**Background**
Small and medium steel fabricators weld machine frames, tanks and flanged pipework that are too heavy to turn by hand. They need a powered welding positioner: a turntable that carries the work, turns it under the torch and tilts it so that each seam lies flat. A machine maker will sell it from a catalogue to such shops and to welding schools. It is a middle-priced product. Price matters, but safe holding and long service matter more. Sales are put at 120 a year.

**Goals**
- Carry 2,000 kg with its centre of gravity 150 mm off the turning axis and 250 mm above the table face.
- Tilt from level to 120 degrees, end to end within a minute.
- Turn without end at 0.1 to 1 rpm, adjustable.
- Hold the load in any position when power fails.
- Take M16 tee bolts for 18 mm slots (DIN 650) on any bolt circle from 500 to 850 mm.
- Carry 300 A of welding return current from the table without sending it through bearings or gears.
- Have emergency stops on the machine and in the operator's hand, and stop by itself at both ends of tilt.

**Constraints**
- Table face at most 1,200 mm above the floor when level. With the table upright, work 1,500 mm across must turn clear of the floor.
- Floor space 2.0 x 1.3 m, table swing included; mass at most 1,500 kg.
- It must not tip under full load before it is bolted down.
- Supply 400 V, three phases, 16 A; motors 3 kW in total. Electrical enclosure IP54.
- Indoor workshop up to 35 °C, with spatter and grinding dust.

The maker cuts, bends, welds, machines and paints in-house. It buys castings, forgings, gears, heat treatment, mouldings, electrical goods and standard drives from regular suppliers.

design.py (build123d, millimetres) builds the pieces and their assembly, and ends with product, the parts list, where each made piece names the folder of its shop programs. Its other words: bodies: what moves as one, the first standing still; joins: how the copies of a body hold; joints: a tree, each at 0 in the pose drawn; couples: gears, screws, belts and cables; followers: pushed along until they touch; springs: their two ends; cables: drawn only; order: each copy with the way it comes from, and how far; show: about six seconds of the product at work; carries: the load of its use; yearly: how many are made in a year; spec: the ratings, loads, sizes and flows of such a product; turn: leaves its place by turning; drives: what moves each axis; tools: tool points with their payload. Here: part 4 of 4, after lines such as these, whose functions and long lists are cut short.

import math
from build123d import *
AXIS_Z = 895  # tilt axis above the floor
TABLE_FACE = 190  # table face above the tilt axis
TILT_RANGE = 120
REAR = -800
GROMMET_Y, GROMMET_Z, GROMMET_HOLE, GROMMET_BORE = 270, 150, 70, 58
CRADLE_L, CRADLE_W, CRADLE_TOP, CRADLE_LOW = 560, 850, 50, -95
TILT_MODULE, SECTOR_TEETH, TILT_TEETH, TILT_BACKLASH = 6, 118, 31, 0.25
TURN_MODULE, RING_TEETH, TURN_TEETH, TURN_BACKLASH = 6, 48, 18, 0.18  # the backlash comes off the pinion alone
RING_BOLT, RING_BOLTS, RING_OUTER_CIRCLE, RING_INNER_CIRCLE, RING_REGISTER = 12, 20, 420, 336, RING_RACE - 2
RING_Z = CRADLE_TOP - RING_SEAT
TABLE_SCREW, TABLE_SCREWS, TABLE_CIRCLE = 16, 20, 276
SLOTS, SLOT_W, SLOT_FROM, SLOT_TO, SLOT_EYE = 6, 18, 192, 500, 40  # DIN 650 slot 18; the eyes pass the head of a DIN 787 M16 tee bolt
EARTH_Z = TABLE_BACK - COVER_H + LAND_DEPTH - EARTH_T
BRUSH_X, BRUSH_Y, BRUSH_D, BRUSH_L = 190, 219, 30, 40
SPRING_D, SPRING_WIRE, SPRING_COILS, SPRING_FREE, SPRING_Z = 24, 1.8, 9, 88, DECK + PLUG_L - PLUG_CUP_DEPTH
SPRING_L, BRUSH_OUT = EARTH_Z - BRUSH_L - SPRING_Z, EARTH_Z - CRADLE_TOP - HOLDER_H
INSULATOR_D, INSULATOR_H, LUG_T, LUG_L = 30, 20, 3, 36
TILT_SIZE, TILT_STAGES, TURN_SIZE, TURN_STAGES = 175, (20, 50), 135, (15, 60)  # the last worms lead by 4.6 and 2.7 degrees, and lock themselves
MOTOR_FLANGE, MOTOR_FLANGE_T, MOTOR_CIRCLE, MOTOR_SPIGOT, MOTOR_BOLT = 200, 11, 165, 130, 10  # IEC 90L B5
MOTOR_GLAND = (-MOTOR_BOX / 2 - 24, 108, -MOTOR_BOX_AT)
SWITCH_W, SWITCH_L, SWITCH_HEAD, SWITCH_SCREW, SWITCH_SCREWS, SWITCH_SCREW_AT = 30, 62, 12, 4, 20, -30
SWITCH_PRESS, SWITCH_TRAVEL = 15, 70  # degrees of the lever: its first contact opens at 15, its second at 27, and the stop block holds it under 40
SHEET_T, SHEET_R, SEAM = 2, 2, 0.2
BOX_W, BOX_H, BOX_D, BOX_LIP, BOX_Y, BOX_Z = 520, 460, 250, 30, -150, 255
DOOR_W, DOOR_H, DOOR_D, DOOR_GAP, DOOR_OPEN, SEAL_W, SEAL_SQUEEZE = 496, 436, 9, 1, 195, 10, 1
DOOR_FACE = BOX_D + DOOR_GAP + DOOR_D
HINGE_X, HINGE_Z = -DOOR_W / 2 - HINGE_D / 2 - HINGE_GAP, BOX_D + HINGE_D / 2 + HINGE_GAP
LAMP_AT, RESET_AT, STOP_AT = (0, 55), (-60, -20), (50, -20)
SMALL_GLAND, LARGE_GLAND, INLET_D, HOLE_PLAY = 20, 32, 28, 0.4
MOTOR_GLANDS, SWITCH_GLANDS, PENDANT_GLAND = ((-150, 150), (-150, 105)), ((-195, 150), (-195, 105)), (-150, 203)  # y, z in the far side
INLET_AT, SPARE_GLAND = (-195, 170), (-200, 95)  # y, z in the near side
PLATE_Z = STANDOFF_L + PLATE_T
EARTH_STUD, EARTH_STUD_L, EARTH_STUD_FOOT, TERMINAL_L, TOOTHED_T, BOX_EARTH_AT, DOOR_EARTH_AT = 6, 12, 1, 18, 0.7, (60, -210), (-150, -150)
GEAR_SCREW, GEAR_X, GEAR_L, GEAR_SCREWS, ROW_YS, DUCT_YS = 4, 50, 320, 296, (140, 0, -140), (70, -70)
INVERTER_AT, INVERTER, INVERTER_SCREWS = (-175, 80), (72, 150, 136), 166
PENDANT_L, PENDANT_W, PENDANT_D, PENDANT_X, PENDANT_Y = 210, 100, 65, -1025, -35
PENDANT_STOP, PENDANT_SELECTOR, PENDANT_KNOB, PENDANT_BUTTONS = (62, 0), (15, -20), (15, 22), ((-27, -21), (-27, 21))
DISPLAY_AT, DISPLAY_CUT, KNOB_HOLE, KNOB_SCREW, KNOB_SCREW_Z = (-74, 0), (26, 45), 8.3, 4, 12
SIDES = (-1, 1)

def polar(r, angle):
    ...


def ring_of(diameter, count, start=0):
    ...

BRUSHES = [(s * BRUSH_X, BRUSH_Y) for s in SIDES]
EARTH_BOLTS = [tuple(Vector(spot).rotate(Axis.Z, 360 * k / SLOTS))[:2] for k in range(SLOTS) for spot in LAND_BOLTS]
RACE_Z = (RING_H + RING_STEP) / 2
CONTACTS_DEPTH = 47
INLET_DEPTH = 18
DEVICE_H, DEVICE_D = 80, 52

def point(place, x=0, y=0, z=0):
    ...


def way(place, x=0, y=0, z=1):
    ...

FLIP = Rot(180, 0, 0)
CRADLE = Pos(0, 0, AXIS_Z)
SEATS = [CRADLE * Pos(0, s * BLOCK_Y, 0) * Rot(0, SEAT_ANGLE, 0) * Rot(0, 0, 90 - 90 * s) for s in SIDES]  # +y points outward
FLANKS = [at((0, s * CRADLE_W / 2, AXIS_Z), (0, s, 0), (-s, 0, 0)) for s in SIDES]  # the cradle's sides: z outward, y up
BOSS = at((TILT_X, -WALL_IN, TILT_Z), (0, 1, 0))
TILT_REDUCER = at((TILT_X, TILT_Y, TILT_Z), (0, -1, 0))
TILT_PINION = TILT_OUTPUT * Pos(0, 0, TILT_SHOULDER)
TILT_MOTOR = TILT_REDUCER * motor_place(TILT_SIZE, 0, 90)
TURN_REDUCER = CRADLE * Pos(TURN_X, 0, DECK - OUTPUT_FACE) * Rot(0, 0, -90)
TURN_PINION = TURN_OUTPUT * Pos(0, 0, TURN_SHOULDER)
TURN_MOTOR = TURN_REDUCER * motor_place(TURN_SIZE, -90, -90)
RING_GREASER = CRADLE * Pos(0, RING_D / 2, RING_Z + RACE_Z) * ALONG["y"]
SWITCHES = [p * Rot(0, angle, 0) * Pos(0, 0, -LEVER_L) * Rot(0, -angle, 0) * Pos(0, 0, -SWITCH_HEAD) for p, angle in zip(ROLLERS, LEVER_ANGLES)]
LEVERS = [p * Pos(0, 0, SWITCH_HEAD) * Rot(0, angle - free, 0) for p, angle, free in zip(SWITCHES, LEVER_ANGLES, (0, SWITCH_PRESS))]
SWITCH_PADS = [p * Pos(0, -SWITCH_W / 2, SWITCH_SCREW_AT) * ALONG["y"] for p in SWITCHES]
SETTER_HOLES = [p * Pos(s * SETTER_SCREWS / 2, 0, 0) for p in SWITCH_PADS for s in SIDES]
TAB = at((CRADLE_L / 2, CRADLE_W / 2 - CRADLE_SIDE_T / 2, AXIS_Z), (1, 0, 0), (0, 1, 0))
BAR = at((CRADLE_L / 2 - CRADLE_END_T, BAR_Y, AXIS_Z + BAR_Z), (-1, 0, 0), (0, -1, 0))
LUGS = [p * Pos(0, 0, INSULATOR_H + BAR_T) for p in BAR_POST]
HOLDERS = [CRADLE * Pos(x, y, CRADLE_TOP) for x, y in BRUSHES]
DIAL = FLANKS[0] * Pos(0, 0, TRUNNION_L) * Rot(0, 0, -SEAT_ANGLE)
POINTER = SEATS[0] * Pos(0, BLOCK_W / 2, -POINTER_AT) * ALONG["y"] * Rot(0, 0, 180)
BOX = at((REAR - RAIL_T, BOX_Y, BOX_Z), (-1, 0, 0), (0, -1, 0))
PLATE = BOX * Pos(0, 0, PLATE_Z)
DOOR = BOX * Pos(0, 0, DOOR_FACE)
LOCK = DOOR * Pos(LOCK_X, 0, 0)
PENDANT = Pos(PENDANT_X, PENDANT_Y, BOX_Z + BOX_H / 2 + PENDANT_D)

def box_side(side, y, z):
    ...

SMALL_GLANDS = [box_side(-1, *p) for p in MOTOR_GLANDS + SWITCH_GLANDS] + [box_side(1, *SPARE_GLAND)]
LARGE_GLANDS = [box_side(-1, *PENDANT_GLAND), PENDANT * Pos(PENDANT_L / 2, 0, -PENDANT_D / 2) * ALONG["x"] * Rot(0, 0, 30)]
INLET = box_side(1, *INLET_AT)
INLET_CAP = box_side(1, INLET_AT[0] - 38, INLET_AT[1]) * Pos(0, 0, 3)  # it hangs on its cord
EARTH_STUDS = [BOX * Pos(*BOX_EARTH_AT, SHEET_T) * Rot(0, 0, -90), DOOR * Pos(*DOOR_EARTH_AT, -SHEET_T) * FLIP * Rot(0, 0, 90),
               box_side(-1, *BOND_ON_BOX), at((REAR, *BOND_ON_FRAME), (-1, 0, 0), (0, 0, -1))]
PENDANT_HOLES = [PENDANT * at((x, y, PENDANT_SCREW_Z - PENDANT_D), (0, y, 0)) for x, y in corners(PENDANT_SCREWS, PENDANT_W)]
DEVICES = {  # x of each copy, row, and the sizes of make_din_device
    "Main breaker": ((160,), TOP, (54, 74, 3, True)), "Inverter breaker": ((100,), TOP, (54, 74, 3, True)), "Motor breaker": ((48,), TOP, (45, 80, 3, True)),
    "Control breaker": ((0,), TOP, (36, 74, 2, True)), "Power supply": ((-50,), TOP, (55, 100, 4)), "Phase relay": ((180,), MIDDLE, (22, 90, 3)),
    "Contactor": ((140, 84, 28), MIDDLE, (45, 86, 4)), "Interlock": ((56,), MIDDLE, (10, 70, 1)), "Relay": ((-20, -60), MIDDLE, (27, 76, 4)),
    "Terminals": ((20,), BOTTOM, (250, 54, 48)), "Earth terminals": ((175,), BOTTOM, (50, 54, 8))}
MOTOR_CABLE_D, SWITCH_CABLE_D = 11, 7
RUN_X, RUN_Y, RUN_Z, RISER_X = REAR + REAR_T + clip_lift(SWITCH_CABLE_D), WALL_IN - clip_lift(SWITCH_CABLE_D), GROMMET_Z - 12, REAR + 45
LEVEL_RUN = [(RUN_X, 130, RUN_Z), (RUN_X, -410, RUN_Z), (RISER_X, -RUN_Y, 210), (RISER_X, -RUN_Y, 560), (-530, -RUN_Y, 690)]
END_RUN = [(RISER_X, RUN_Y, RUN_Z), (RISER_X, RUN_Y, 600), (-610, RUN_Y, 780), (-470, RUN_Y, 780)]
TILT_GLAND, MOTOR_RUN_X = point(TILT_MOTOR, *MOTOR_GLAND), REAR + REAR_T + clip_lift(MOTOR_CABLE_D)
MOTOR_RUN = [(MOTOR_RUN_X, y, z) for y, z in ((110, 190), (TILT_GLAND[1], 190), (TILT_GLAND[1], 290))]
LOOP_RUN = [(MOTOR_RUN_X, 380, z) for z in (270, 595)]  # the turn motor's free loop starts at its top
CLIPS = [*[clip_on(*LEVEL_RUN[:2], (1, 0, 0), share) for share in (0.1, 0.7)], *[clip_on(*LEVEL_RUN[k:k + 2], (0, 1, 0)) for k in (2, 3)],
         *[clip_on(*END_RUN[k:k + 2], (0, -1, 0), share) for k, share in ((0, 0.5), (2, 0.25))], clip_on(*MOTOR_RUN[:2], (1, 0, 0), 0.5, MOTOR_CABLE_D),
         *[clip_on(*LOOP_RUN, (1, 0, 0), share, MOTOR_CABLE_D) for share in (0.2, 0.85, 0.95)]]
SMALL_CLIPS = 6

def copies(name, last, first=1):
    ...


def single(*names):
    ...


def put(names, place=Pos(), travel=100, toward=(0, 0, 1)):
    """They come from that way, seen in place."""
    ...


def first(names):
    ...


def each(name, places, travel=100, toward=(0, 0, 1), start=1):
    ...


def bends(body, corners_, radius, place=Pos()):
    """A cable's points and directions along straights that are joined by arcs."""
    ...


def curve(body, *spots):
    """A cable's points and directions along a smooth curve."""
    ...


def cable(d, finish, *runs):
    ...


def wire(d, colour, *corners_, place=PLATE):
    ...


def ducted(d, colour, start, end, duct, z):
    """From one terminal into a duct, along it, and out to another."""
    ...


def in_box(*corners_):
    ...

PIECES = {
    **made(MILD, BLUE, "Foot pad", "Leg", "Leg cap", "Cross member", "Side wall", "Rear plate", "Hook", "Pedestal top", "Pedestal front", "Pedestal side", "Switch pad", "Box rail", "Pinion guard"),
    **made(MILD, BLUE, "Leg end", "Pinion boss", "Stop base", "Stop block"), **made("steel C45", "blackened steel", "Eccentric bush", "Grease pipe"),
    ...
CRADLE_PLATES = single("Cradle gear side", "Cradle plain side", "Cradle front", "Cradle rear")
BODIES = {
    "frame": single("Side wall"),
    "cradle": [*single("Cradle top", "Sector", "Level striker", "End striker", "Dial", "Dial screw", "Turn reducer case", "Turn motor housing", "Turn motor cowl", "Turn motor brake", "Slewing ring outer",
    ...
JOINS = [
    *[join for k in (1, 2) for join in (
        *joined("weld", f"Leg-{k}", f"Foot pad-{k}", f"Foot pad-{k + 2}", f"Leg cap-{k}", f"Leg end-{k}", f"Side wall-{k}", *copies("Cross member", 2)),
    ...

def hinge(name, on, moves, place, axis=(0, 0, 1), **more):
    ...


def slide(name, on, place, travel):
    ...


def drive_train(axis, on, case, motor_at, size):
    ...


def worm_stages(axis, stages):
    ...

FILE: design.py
# Wiring. Supply rails:
#   400 V, three phases and earth, 16 A: supply inlet, main breaker, main contactor (Contactor-1).
#   230 V, 0.4 A: control breaker and transformer, for the power supply only.
#   24 V, 4 A: power supply; stop chain, lamp and display 0.3 A.
#   24 V switched, 1.8 A: that rail through auxiliary contacts of the main contactor and of the motor breaker, in series. It alone feeds the tilt buttons,
#     the reversing pair's coils, Relay-2 and the tilt brake (1.3 A), so a stop, a lost phase or a tripped breaker closes that brake whatever button is held.
# Loads and inputs:
#   turn motor, 3.5 A: inverter breaker, inverter (5.6 A), terminals, screened cable of 4 x 1.5 mm2 and two pairs, one for its thermistors, which trip the inverter.
#   turn brake, 1.1 A to lift it and 0.3 A to hold it: 24 V from the main contactor's auxiliary contact, through the inverter's brake relay; that cable's other pair.
#   tilt motor, 3.5 A: motor breaker, reversing pair (Contactor-2 and -3), terminals, 7 x 1.5 mm2 cable.
#   reversing pair: locked against each other by the interlock block; each coil is fed through its button, the other button's NC contact, its limit switch and the other contactor's NC contact.
#   tilt brake: 24 V switched, through Relay-2, which the reversing pair's auxiliary contacts pull in; two cores of the tilt motor's cable.
#   limit switches: the first contact of each opens its own direction's coil, the second lies in the stop chain; 4 x 0.75 mm2 cables.
#   stop chain: emergency stops on door and pendant, phase relay and those second contacts, in series with the main contactor's coil; Relay-1 holds it after the reset button.
#     Held down, the reset button bridges the second contacts only, to back off a limit.
#   pendant: selector, potentiometer and display go to the inverter's inputs, the buttons to the reversing pair; 19 x 0.75 mm2 cable.
#   terminals, 47 of 48: pendant 18, tilt motor 6, turn motor 7, limit switches 8, door 8.
#   weld return, 300 A: earth ring, two brushes, two 35 mm2 leads, earth bar.
# Earth: box, door and frame each have a stud and a wire. Each motor, and with it its reducer and the cradle, is earthed by a core of its cable.
# The cores that run together are drawn as one cable
POWER_D, PAIR_D, PENDANT_CABLE_D, LEAD_D = 6, 3.6, 18, 11
COIL_AT, COILS = (-992, -95), ((168, 235, 200, 0), (172, 255, 215, 0), (165, 185, 190, 19), (174, 215, 205, 38))  # each turn: across, near, far, height
UPPER, LOWER = DUCT_YS
TOP_IN, TOP_OUT, MIDDLE_IN, MIDDLE_OUT, BOTTOM_IN, BOTTOM_OUT = [row + s * DEVICE_H / 2 for row in ROW_YS for s in (1, -1)]
INVERTER_IN, INVERTER_OUT = [INVERTER_AT[1] + s * INVERTER[1] / 2 for s in (1, -1)]
TERMINAL_FACE, INLET_END = DEVICES["Terminals"][2][1], (BOX_W / 2 - INLET_DEPTH, INLET_AT[0], INLET_AT[1] - PLATE_Z)
EARTH_WIRE_Z = SHEET_T + EARTH_STUD_FOOT + 2.5 - PLATE_Z
BOX_WIRES = [
    wire(POWER_D, "black", INLET_END, (205, *INLET_END[1:]), (205, 210, INLET_END[2]), (160, 210, INLET_END[2]), (160, 210, 35), (160, TOP_IN, 35)),
    ducted(POWER_D, "black", (140, TOP_OUT), (140, MIDDLE_IN), UPPER, 44), ducted(PAIR_D, "black", (180, TOP_OUT), (180, MIDDLE_IN), UPPER, 44),
    ducted(PAIR_D, "black", (160, TOP_OUT), (0, TOP_OUT), UPPER, 16),
    wire(POWER_D, "black", (140, MIDDLE_OUT, 30), (140, LOWER, 30), (235, LOWER, 30), (235, UPPER, 30), (100, UPPER, 30), (100, TOP_OUT, 30)),
    ducted(POWER_D, "black", (80, TOP_OUT), (40, TOP_OUT), UPPER, 46),
    wire(POWER_D, "black", (100, TOP_IN, 46), (100, 215, 46), (-160, 215, 46), (-160, INVERTER_IN, 46)),
    wire(POWER_D, "black", (40, TOP_IN, 30), (40, 203, 30), (40, 203, 115), (40, UPPER, 115), (40, UPPER, 34), (40, MIDDLE_IN, 34)),
    ducted(POWER_D, "black", (20, MIDDLE_IN), (80, MIDDLE_IN), UPPER, 24),
    ducted(POWER_D, "black", (100, MIDDLE_OUT), (60, BOTTOM_IN), LOWER, 45), ducted(POWER_D, "black", (40, MIDDLE_OUT), (40, BOTTOM_IN), LOWER, 45),
    wire(POWER_D, "black", (-150, INVERTER_OUT, 46), (-150, -30, 46), (-120, LOWER, 46), (-40, LOWER, 46), (-40, BOTTOM_IN, 46)),
    wire(PAIR_D, "red", (0, TOP_IN, 30), (0, 196, 30), (-128, 196, 30), (-128, -78, 30), (-128, -78, 85), (-145, -78, 85)),
    wire(PAIR_D, "red", (-145, -122, 85), (-118, -122, 85), (-118, 205, 85), (-50, 205, 85), (-50, 205, 38), (-50, TOP_IN, 38)),
    ducted(PAIR_D, "blue", (-60, TOP_OUT), (-20, MIDDLE_IN), UPPER, 28),
    # the switched rail: power supply, main contactor, motor breaker, Relay-2; and the reversing pair's cross wiring
    ducted(PAIR_D, "blue", (-40, TOP_OUT), (120, MIDDLE_IN), UPPER, 40), ducted(PAIR_D, "blue", (120, MIDDLE_IN), (60, TOP_OUT), UPPER, 12),
    ducted(PAIR_D, "blue", (60, TOP_OUT), (-60, MIDDLE_IN), UPPER, 20), ducted(PAIR_D, "blue", (100, MIDDLE_IN), (20, MIDDLE_IN), UPPER, 50),
    ducted(PAIR_D, "blue", (-60, MIDDLE_OUT), (-20, BOTTOM_IN), LOWER, 36), ducted(PAIR_D, "blue", (-20, MIDDLE_OUT), (-20, BOTTOM_IN), LOWER, 28),
    ducted(PAIR_D, "blue", (180, MIDDLE_OUT), (140, MIDDLE_OUT), LOWER, 16), ducted(PAIR_D, "blue", (120, MIDDLE_OUT), (20, BOTTOM_IN), LOWER, 22),
    ducted(PAIR_D, "blue", (80, MIDDLE_OUT), (0, BOTTOM_IN), LOWER, 34), ducted(PAIR_D, "blue", (20, MIDDLE_OUT), (-20, BOTTOM_IN), LOWER, 15),
    wire(POWER_D, "grey", (-190, INVERTER_OUT, 120), (-190, LOWER, 120), (-80, LOWER, 120), (-80, LOWER, 22), (-40, LOWER, 22), (-40, BOTTOM_IN, 22)),
    wire(PAIR_D, "green", (INLET_END[0], INLET_END[1] - 7, INLET_END[2]), (160, INLET_END[1] - 7, INLET_END[2]), (160, INLET_END[1] - 7, 40), (160, BOTTOM_OUT, 40)),
    wire(PAIR_D, "green", (172, BOTTOM_OUT, 25), (172, BOX_EARTH_AT[1], 25), (172, BOX_EARTH_AT[1], EARTH_WIRE_Z), (BOX_EARTH_AT[0] + TERMINAL_L, BOX_EARTH_AT[1], EARTH_WIRE_Z)),
    cable(PAIR_D, "green plastic", bends("frame", [(185, BOTTOM_OUT, 45), (185, -220, 45), (185, -220, 170), (-222, -220, 170), (-222, -195, 170)], 12, PLATE),
          bends("door", [(0, 45, 12), (0, TERMINAL_L, 3.5)], 12, EARTH_STUDS[1]))]
PENDANT_WIRES = [wire(2.4, "blue", (PENDANT_L / 2 - 12, 0, -PENDANT_D / 2), (83, 0, -PENDANT_D / 2), (83, 0, -57), (x, y, -57), (x, y, z), place=PENDANT)
                 for x, y, z in [*[(x - 5, y + 10 * s, -CONTACTS_DEPTH) for x, y in (PENDANT_STOP, PENDANT_SELECTOR, *PENDANT_BUTTONS) for s in SIDES], (*PENDANT_KNOB, -12), (*DISPLAY_AT, -22)]]


def door_wire(k, device):
    """It twists beside the hinges."""
    z, x = 180 + 9 * k, 70 - 8 * k
    back = DOOR_FACE - PLATE_Z - CONTACTS_DEPTH
    return cable(PAIR_D, "blue plastic", bends("frame", [(x, BOTTOM_OUT, 45), (x, -215, 45), (x, -215, z), (-215, -215, z), (-215, -195, z)], 12, PLATE),
                 bends("door", [(-150, device[1] - 45, back - 8), (device[0], device[1] - 45, back + 8), (device[0], device[1] - 15, back + 8)], 12, PLATE))


def from_terminals(x, gland_at):
    """From a terminal's face or underside, through a gland in the box's far side."""
    y, z = gland_at[0], gland_at[1] - PLATE_Z
    return in_box(*([(x, y, TERMINAL_FACE)] if y > BOTTOM_OUT else [(x, BOTTOM_OUT, 20), (x, -205, 20)]), (x, y, z))


def to_grommet(gland_at, dy, dz, inside):
    """Out of a gland, along the rear plate and through the grommet."""
    x, _, z = point(box_side(-1, *gland_at))
    return [(x, GROMMET_Y + dy, z), (REAR - 50, GROMMET_Y + dy, GROMMET_Z + dz), (REAR + inside, GROMMET_Y + dy, GROMMET_Z + dz)]


def end_of(place, spot, out, reach):
    return [point(place, *[a + reach * b for a, b in zip(spot, out)]), point(place, *spot)]


def pendant_cable():
    """From the terminals through its gland, up the box's far side, and coiled on the box round the pendant."""
    (cx, cy), top, coil = COIL_AT, BOX_Z + BOX_H / 2 + PENDANT_CABLE_D / 2 + 1, []
    for k in range(8 * len(COILS) - 9):
        now, after, share = COILS[k // 8], COILS[k // 8 + 1], k % 8 / 8
        across, near, far, high = [a + (b - a) * share for a, b in zip(now, after)]
        x, y = polar(1, 90 - 45 * k)
        full = 1.06 if k % 2 else 1
        coil.append((cx + across * x * full, cy + (far if y > 0 else near) * y * full, top + high))
    x, y, z = point(LARGE_GLANDS[0], z=45)
    out = point(LARGE_GLANDS[1], z=45)
    loop = [(x, y + 15, z), (x - 45, y + 90, z - 10), (-1140, 275, 140), (-1168, 262, 250), (-1160, 205, 375), (-1115, 165, 480)]
    return cable(PENDANT_CABLE_D, "black rubber", bends("frame", [*from_terminals(60, PENDANT_GLAND), (x, y - 20, z)], 58),
                 curve("frame", *loop, *coil, (-1130, 40, top + 42), (-1000, 125, top + 45), (-870, 100, out[2] + 15), (-817, 25, out[2] + 4)),
                 bends("frame", [out, point(LARGE_GLANDS[1], z=-12)], 0))


SWITCH_END, DOWN = (0, 0, -SWITCH_L - 14), (0, 0, -1)
FRAME_CABLES = [
    cable(MOTOR_CABLE_D, "black rubber", bends("frame", [*from_terminals(10, MOTOR_GLANDS[0]), *to_grommet(MOTOR_GLANDS[0], -12, 10, 70), (REAR + 70, 180, 180),
                                                         *MOTOR_RUN, (*TILT_GLAND[:2], 380), TILT_GLAND], 36)),
    # Past its last clip this cable hangs free; the loop is 1320 long, of which full tilt takes 1130. It is drawn as it hangs with the table level.
    cable(MOTOR_CABLE_D, "black rubber",
          bends("frame", [*from_terminals(-35, MOTOR_GLANDS[1]), *to_grommet(MOTOR_GLANDS[1], 12, 10, 70), (REAR + 70, LOOP_RUN[0][1], 175), *LOOP_RUN], 35),
          [["frame", [-715, 370, 660], [1, -0.2, 0]], ["frame", [-640, 350, 540], [0.15, -0.1, -1]], ["frame", [-470, 225, 150], [1, -0.7, 0]]],
          bends("cradle", end_of(TURN_MOTOR, MOTOR_GLAND, (-1, 0, 0), 80), 36)),
    cable(SWITCH_CABLE_D, "black rubber", bends("frame", [*from_terminals(-10, SWITCH_GLANDS[0]), *to_grommet(SWITCH_GLANDS[0], -10, -12, 45), (RISER_X, 200, RUN_Z),
                                                          *LEVEL_RUN, *end_of(SWITCHES[0], SWITCH_END, DOWN, 40)], 23)),
    cable(SWITCH_CABLE_D, "black rubber", bends("frame", [*from_terminals(-40, SWITCH_GLANDS[1]), *to_grommet(SWITCH_GLANDS[1], 10, -12, 45),
                                                          *END_RUN, *end_of(SWITCHES[1], SWITCH_END, DOWN, 50)], 23)),
    pendant_cable(),
    cable(PAIR_D, "green plastic", bends("frame", [*[point(EARTH_STUDS[2], 0, y, 3.5) for y in (TERMINAL_L, 100)], *[point(EARTH_STUDS[3], 0, y, 3.5) for y in (45, TERMINAL_L)]], 12))]


def brush_lead(body, brush, lug, *between):
    x, y, z = point(lug, 0, LUG_L, 6.5)
    return cable(LEAD_D, "black rubber", [[body, [*brush, AXIS_Z + EARTH_Z - BRUSH_L], [0, 0, -1]]], bends("cradle", [(*brush, AXIS_Z + CRADLE_TOP), *between, (x, y, z + 35), (x, y, z)], 34))


RETURN_LEADS = [brush_lead("rear brush", BRUSHES[0], LUGS[1], (*BRUSHES[0], AXIS_Z - 25), (-140, 115, AXIS_Z - 3), (150, 115, AXIS_Z - 3)),
                brush_lead("front brush", BRUSHES[1], LUGS[0], (*BRUSHES[1], AXIS_Z - 20))]


CAP_CORD = cable(2, "black cord", curve("frame", point(INLET * Pos(0, 0, 4), INLET_D / 2 + 2), point(INLET * Pos(0, -14, 8), 26), point(INLET_CAP, 0, 0, 18)))


def drive_steps(axis, k, motor_at, pinion_at, *brake):
    return [put(single(f"{axis} motor housing", f"{axis} motor cowl", f"{axis} motor shaft", *brake), motor_at, 400, DOWN),
            *[{"put": [f"Motor {what}-{n}"], "path": [way(motor_at, 0, 0, -25.2), way(motor_at, x, y, 0)]}
              for n, (x, y) in enumerate(ring_of(MOTOR_CIRCLE, 4, 45), 4 * k - 3) for what in ("washer", "bolt")],
            put(f"{axis} key-1", pinion_at, 20, (1, 0, 0)), put(f"{axis} key-2", pinion_at, 20, (-1, 0, 0)), put(f"{axis} pinion-1", pinion_at)]


def reducer_parts(axis):
    return single(*[f"{axis} reducer {part}" for part in ("case", "input", "second", "output")])


def control_steps(name, head, k, place, back="contacts"):
    return [put([f"{name} body-{k}", f"{name} {head}-{k}"], place, 40), put(f"{name} {back}-{k}", place, 30, DOWN)]


def earth_steps(k):
    return [{"put": [f"{name}-{k}"], "path": [way(EARTH_STUDS[k - 1], 0, 0, 60), *BOX_OPENING][:3 if k == 1 else 1]} for name in ("Earth stud", "Earth ring terminal", "Earth lock washer", "Earth nut")]


BOX_OPENING = [way(BOX, 0, 60, 0), way(BOX, 0, 0, 260)]


def from_inside(name, place, opening):
    return {"put": [name], "path": [way(place, 0, 0, -(60 if opening is BOX_OPENING else 12)), *opening]}


def gland_steps(name, places, opening, start=1):
    return [*each(name, places, 30, start=start), *[from_inside(f"{name} nut-{k}", place, opening) for k, place in enumerate(places, start)]]


ORDER = [
    first(copies("Foot pad", 4)), put(copies("Leg", 2)), put(copies("Leg cap", 2)), put(copies("Leg end", 2), BOX), put(copies("Cross member", 2)), put(copies("Side wall", 2)),
    put("Pedestal side-1", travel=900), put("Pedestal front-1", travel=900), put("Pedestal top-1", travel=700), put("Pinion boss-1", travel=450), put("Pinion guard-1", BOSS, 120),
    put("Stop base-1", travel=250), put("Stop block-1", travel=250), put("Rear plate-1", BOX, 300),
    put(copies("Hook", 2), toward=(0, -1, 0)), put(copies("Hook", 4, 3), toward=(0, 1, 0)), *each("Bearing seat", SEATS), *each("Switch pad", SWITCH_PADS, 40),
    put(copies("Box rail", 2), BOX), put("Grommet-1", BOX, 30), *earth_steps(4),
    *[{"put": [name], "path": [way(place, 0, 0, 100), [60, 0, 200], [0, -point(place, z=100)[1], 0], [1400, 0, 0]]}
      for names in (copies("Clip stud", len(CLIPS)), copies("Small cable clip", SMALL_CLIPS) + copies("Large cable clip", len(CLIPS) - SMALL_CLIPS), copies("Clip nut", len(CLIPS)))
      for name, place in zip(names, CLIPS)],
    put(copies("Foot shim", 4), travel=20),
    {"group": "tilt drive", "steps": [first(reducer_parts("Tilt")), *drive_steps("Tilt", 1, TILT_MOTOR, TILT_PINION, "Tilt motor brake"),
                                      put(single("Pinion bearing inner", "Pinion bearing outer"), TILT_PINION)]},
    {"put": ["@tilt drive"], "path": [[0, 115, 0], [0, 0, 3], [400, 0, 0], [0, 0, 700]]}, put(copies("Foot washer", 4), travel=20), put(copies("Foot bolt", 4), travel=55),
    # the dowel holes are drilled and reamed through foot and pedestal together, once the reducer is shimmed and bolted in line with its outer bearing
    *[{"put": [f"Foot dowel-{k}"], "path": [[0, 0, 52], [0, 30 * s, 0], [1000, 0, 0]]} for k, s in enumerate(SIDES, 1)],
    *each("Switch plate", SWITCH_PADS, 20), *each("Setting washer", SETTER_HOLES, 20), *each("Setting screw", SETTER_HOLES, 20),
    *[step for k, place in enumerate(SWITCH_PADS, 1) for step in (put([f"Limit switch body-{k}", f"Limit switch lever-{k}"], place, 50), put(copies("Switch screw", 2 * k, 2 * k - 1), place, 45))],
    *[{"group": f"block {k}", "steps": [first(f"Trunnion block-{k}"), put(f"Bush-{k}", place, 60, (0, -1, 0)), put(f"Grease nipple-{k}", place, 20)]} for k, place in enumerate(SEATS, 1)],
    {"group": "turn drive", "steps": [first(reducer_parts("Turn")), *drive_steps("Turn", 2, TURN_MOTOR, TURN_PINION, "Turn motor brake"), put("End plate-1"), put("End screw-1")]},

    {"group": "cradle", "steps": [
        first("Cradle top-1"), *each("Cradle rib", [FLIP] * 4), put(CRADLE_PLATES[2:], FLIP, 150), put(CRADLE_PLATES[0], FLANKS[0]), put(CRADLE_PLATES[1], FLANKS[1]), *each("Trunnion", FLANKS),
        put("Sector-1", FLANKS[0], 120), put(copies("Sector screw", 4), FLANKS[0]), put(copies("Sector dowel", 2), FLANKS[0]), put("Level striker-1"), put(copies("Striker screw", 2)),
        put("End striker-1", TAB), put(copies("Striker washer", 2), TAB), put(copies("Striker bolt", 2), TAB), put(copies("Insulator", 2), BAR),
        {"group": "earth bar", "steps": [first("Earth bar-1"), put("Return stud-1", BAR, 40, DOWN), put("Return washer-1", BAR, 30), put("Return nut-1", BAR, 30)]},
        put("@earth bar", BAR, 30), put(copies("Cable lug", 2), BAR, 30), put(copies("Lug washer", 2), BAR, 30), put(copies("Lug bolt", 2), BAR, 30),
        put("Grease pipe-1"), put("Grease nipple-4", FLIP, 200), put("Eccentric bush-1"), put(copies("Eccentric screw", 2)),
        put("@turn drive", FLIP, 400), put(copies("Reducer washer", 4), FLIP, 200), put(copies("Reducer bolt", 4), FLIP, 200),
        put(single("Slewing ring outer", "Slewing ring inner")), put(copies("Ring screw", RING_BOLTS)), put("Grease nipple-3", RING_GREASER, 20),
        put("Inspection plug-1", FLIP, 200), put("Hub-1"), put(copies("Hub screw", RING_BOLTS)), put("Centre spigot-1"),
        put(copies("Brush holder", 2)), put(copies("Holder washer", 4)), put(copies("Holder screw", 4)),
        put("@block 1", FLANKS[0]), put("@block 2", FLANKS[1]), put("Dial-1", DIAL, 20), put("Dial screw-1", DIAL, 20)]},
    # The crane lowers the cradle plumb, with the tilt brake lifted; its blocks land on the slopes and slide down to the lips.
    {"put": ["@cradle"], "path": [way(SEATS[0], 0, 0, 30), [0, 0, 700]]}, put(copies("Block screw", 4), SEATS[0]), put("Pointer-1", POINTER, 20), put("Pointer screw-1", POINTER, 20),
    {"group": "table", "steps": [first("Faceplate-1"), put(copies("Slot cover", SLOTS), FLIP), put(copies("Rim segment", SLOTS), FLIP), put("Earth ring-1", FLIP), put(copies("Earth ring screw", len(EARTH_BOLTS)), FLIP)]},
    put("@table"), put(copies("Table screw", TABLE_SCREWS)),
    # Only the earth ring keeps a sprung brush in its holder: the brushes go in from below once the table is on, and come out before it is lifted.
    *[{"put": [f"{name}-{k}"], "path": [*down, [1000, 0, 0]]} for name, drop in (("Brush", 115), ("Brush spring", 75), ("Brush cap", 20))
      for k, down in enumerate(([[0, 0, -drop], [0, -190, 0], [0, 0, -300]], [[0, 0, -300]]), 1)],
    {"group": "box", "steps": [
        first("Box shell-1"), put(copies("Standoff", 4), BOX, 20, DOWN), put("Box floor-1", FLIP, 40), put("Box top-1", travel=40), put(copies("Hinge pin half", 2), BOX, 20),
        *earth_steps(1), *earth_steps(3),
        *gland_steps("Small gland", SMALL_GLANDS, BOX_OPENING), *gland_steps("Large gland", LARGE_GLANDS[:1], BOX_OPENING),
        put("Gland plug-1", INLET, 30), put("Supply inlet-1", INLET, 30), from_inside("Supply inlet nut-1", INLET, BOX_OPENING)]},
    put("@box", BOX), put(copies("Box washer", 4), BOX, 280), put(copies("Box bolt", 4), BOX, 280),
    {"group": "switchgear", "steps": [
        first("Mounting plate-1"), put([*copies("Din rail", 3), *copies("Wire duct", 2), *single("Inverter", "Transformer")], PLATE), put(copies("Gear screw", 14), PLATE, 150),
        put([copy for name, (xs, _, _) in DEVICES.items() for copy in copies(name, len(xs))], PLATE, 150)]},
    put("@switchgear", BOX, 280), put(copies("Plate screw", 4), BOX, 280),
    put("Inlet cap-1", INLET, 30),
    {"group": "door", "steps": [
        first("Door-1"), put(copies("Hinge socket half", 2), DOOR, 20, (-1, 0, 0)), put("Door peg-1", DOOR, 30, DOWN), *earth_steps(2), put("Door seal-1", DOOR, 30, DOWN),
        put(single("Lock body", "Lock cam"), DOOR, 40), *[put(copy, DOOR, 30, DOWN) for copy in single("Lock nut", "Lock tongue", "Lock screw")],
        *control_steps("Lamp", "lens", 1, DOOR, "terminals"), *control_steps("Emergency stop", "head", 1, DOOR), *control_steps("Push button", "cap", 1, DOOR)]},
    {"put": ["@door"], "turn": {"at": point(BOX, HINGE_X, 0, HINGE_Z), "axis": way(BOX, 0, -1, 0), "angle": 100}, "path": [way(BOX, 0, 20, 0), way(BOX, 0, 0, 100)]},  # it is hung while open
    {"group": "pendant", "steps": [
        first("Pendant case-1"), put(copies("Pendant hoop", 2)), *control_steps("Emergency stop", "head", 2, PENDANT), *control_steps("Selector", "handle", 1, PENDANT),
        *control_steps("Push button", "cap", 2, PENDANT), *control_steps("Push button", "cap", 3, PENDANT), put("Potentiometer-1", FLIP, 70), put("Potentiometer nut-1", travel=30),
        put("Speed knob-1", travel=30), {"put": ["Knob screw-1"], "path": [[10, 0, 0], [0, 0, 60]]},
        put("Speed display-1", travel=40), *gland_steps("Large gland", LARGE_GLANDS[1:], [[0, 0, -80]], 2),
        {"group": "pendant back", "steps": [first("Pendant back-1"), *each("Pendant nut", PENDANT_HOLES, 10, DOWN)]}, put("@pendant back", FLIP, 30),
        put(["Pendant screw-1", "Pendant screw-3"], travel=20, toward=(0, -1, 0)), put(["Pendant screw-2", "Pendant screw-4"], travel=20, toward=(0, 1, 0))]},
    put("@pendant")]

PAYLOAD, LOAD_OFF, LOAD_HIGH = 2000, 150, 250
LOAD_AT = [LOAD_OFF, 0, AXIS_Z + TABLE_FACE + LOAD_HIGH]

product = {
    "name": "Two-axis welding positioner, 2000 kg",
    "yearly": 120,
    "pieces": PIECES,
    "bodies": BODIES,
    "joins": JOINS,
    "joints": [
        hinge("tilt", "frame", "cradle", CRADLE, (0, 1, 0), range=[0, TILT_RANGE]), hinge("turn", "cradle", "table", CRADLE * Pos(0, 0, RING_Z + RACE_Z)),
        *drive_train("tilt", "frame", TILT_REDUCER, TILT_MOTOR, TILT_SIZE), *drive_train("turn", "cradle", TURN_REDUCER, TURN_MOTOR, TURN_SIZE),
        hinge("level lever", "frame", "level lever", LEVERS[0], (0, 1, 0), range=[-SWITCH_PRESS, SWITCH_TRAVEL - SWITCH_PRESS]),
        hinge("end lever", "frame", "end lever", LEVERS[1], (0, 1, 0), range=[0, SWITCH_TRAVEL]),
        slide("rear brush", "cradle", HOLDERS[0], [-BRUSH_OUT, 0]), slide("front brush", "cradle", HOLDERS[1], [-BRUSH_OUT, 0]),
        hinge("door", "frame", "door", BOX * Pos(HINGE_X, 0, HINGE_Z), (0, -1, 0), range=[0, DOOR_OPEN], holds_by="hand", lifts_off=True),
        hinge("lock", "door", "lock", LOCK, range=[0, 90], holds_by=single("Lock cam", "Lock body"))],
    "couples": [
        {"follows": "tilt pinion", "drive": "tilt", "ratio": SECTOR_TEETH / TILT_TEETH, "between": single("Tilt pinion", "Sector")}, *worm_stages("tilt", TILT_STAGES),
        {"follows": "turn pinion", "drive": "turn", "ratio": RING_TEETH / TURN_TEETH, "between": single("Turn pinion", "Slewing ring inner")}, *worm_stages("turn", TURN_STAGES)],
    "followers": [
        {"joint": "level lever", "between": ["Limit switch lever-1", "Level striker-1"], "toward": -1}, {"joint": "end lever", "between": ["Limit switch lever-2", "End striker-1"], "toward": -1},
        {"joint": "rear brush", "between": ["Brush-1", "Earth ring-1"], "toward": 1}, {"joint": "front brush", "between": ["Brush-2", "Earth ring-1"], "toward": 1}],
    "springs": [{"copy": f"Brush spring-{k}", "from": ["cradle", point(place, z=SPRING_Z - CRADLE_TOP)], "to": [body, point(place, z=SPRING_Z + SPRING_L - CRADLE_TOP)]}
                for k, (place, body) in enumerate(zip(HOLDERS, ("rear brush", "front brush")), 1)],
    # Tilt: 10 N m at the motor, of which the worms and the spur stage pass 0.30. The load asks 9500, which is 2570 of the reducer's 3050;
    # of its 28 kN on the teeth, the outer bearing takes 20 straight into the wall.
    # Turn: at 0.1 rpm the self-cooled motor runs at 8.5 Hz and keeps 6 N m, of which the gearing passes 0.24; at 1 rpm, 84 Hz, it gives 5.9 and the gearing 0.33.
    # Load and bearing friction ask 3200: 1240 of the reducer's 1400, and 22 kN on the teeth. The inverter's current limit sets the peak; without power the brake and the last worm hold the table.
    "drives": [{"joint": "tilt", "by": single("Tilt motor housing", "Tilt motor shaft"), "rated": 11000, "peak": 16000, "speed": 2.2, "brake": True},
               {"joint": "turn", "by": single("Turn motor housing", "Turn motor shaft"), "rated": 3450, "peak": 4600, "speed": 6, "brake": True}],
    "tools": [{"on": "Faceplate-1", "at": LOAD_AT, "payload_kg": PAYLOAD}],
    "cables": [*BOX_WIRES, *[door_wire(k, device) for k, device in enumerate((LAMP_AT, RESET_AT, STOP_AT))], *FRAME_CABLES, *PENDANT_WIRES, *RETURN_LEADS, CAP_CORD],
    "order": ORDER,
    "show": [{"move": {"tilt": 45}, "seconds": 1.2}, {"move": {"turn": 180}, "seconds": 1.5, "steady": True}, {"move": {"tilt": 90}, "seconds": 1},
             {"move": {"turn": 360}, "seconds": 1.5, "steady": True}, {"move": {"tilt": TILT_RANGE}, "seconds": 0.8}, {"move": {"tilt": 0}, "seconds": 1.5}],
    "carries": [{"on": ["Faceplate-1"], "newtons": PAYLOAD * 9.81}],
    "spec": {"grams": 1300000,
             "volts": 400, "watts": 3000, "ip": 54,  # of the box, which is closed and sheds its 66 W through its walls at 17 K over the room; the pendant carries 24 V only
             "loads": [{"on": "Faceplate-1", "newtons": PAYLOAD * 9.81, "way": [0, 0, -1], "at": LOAD_AT}]},
}
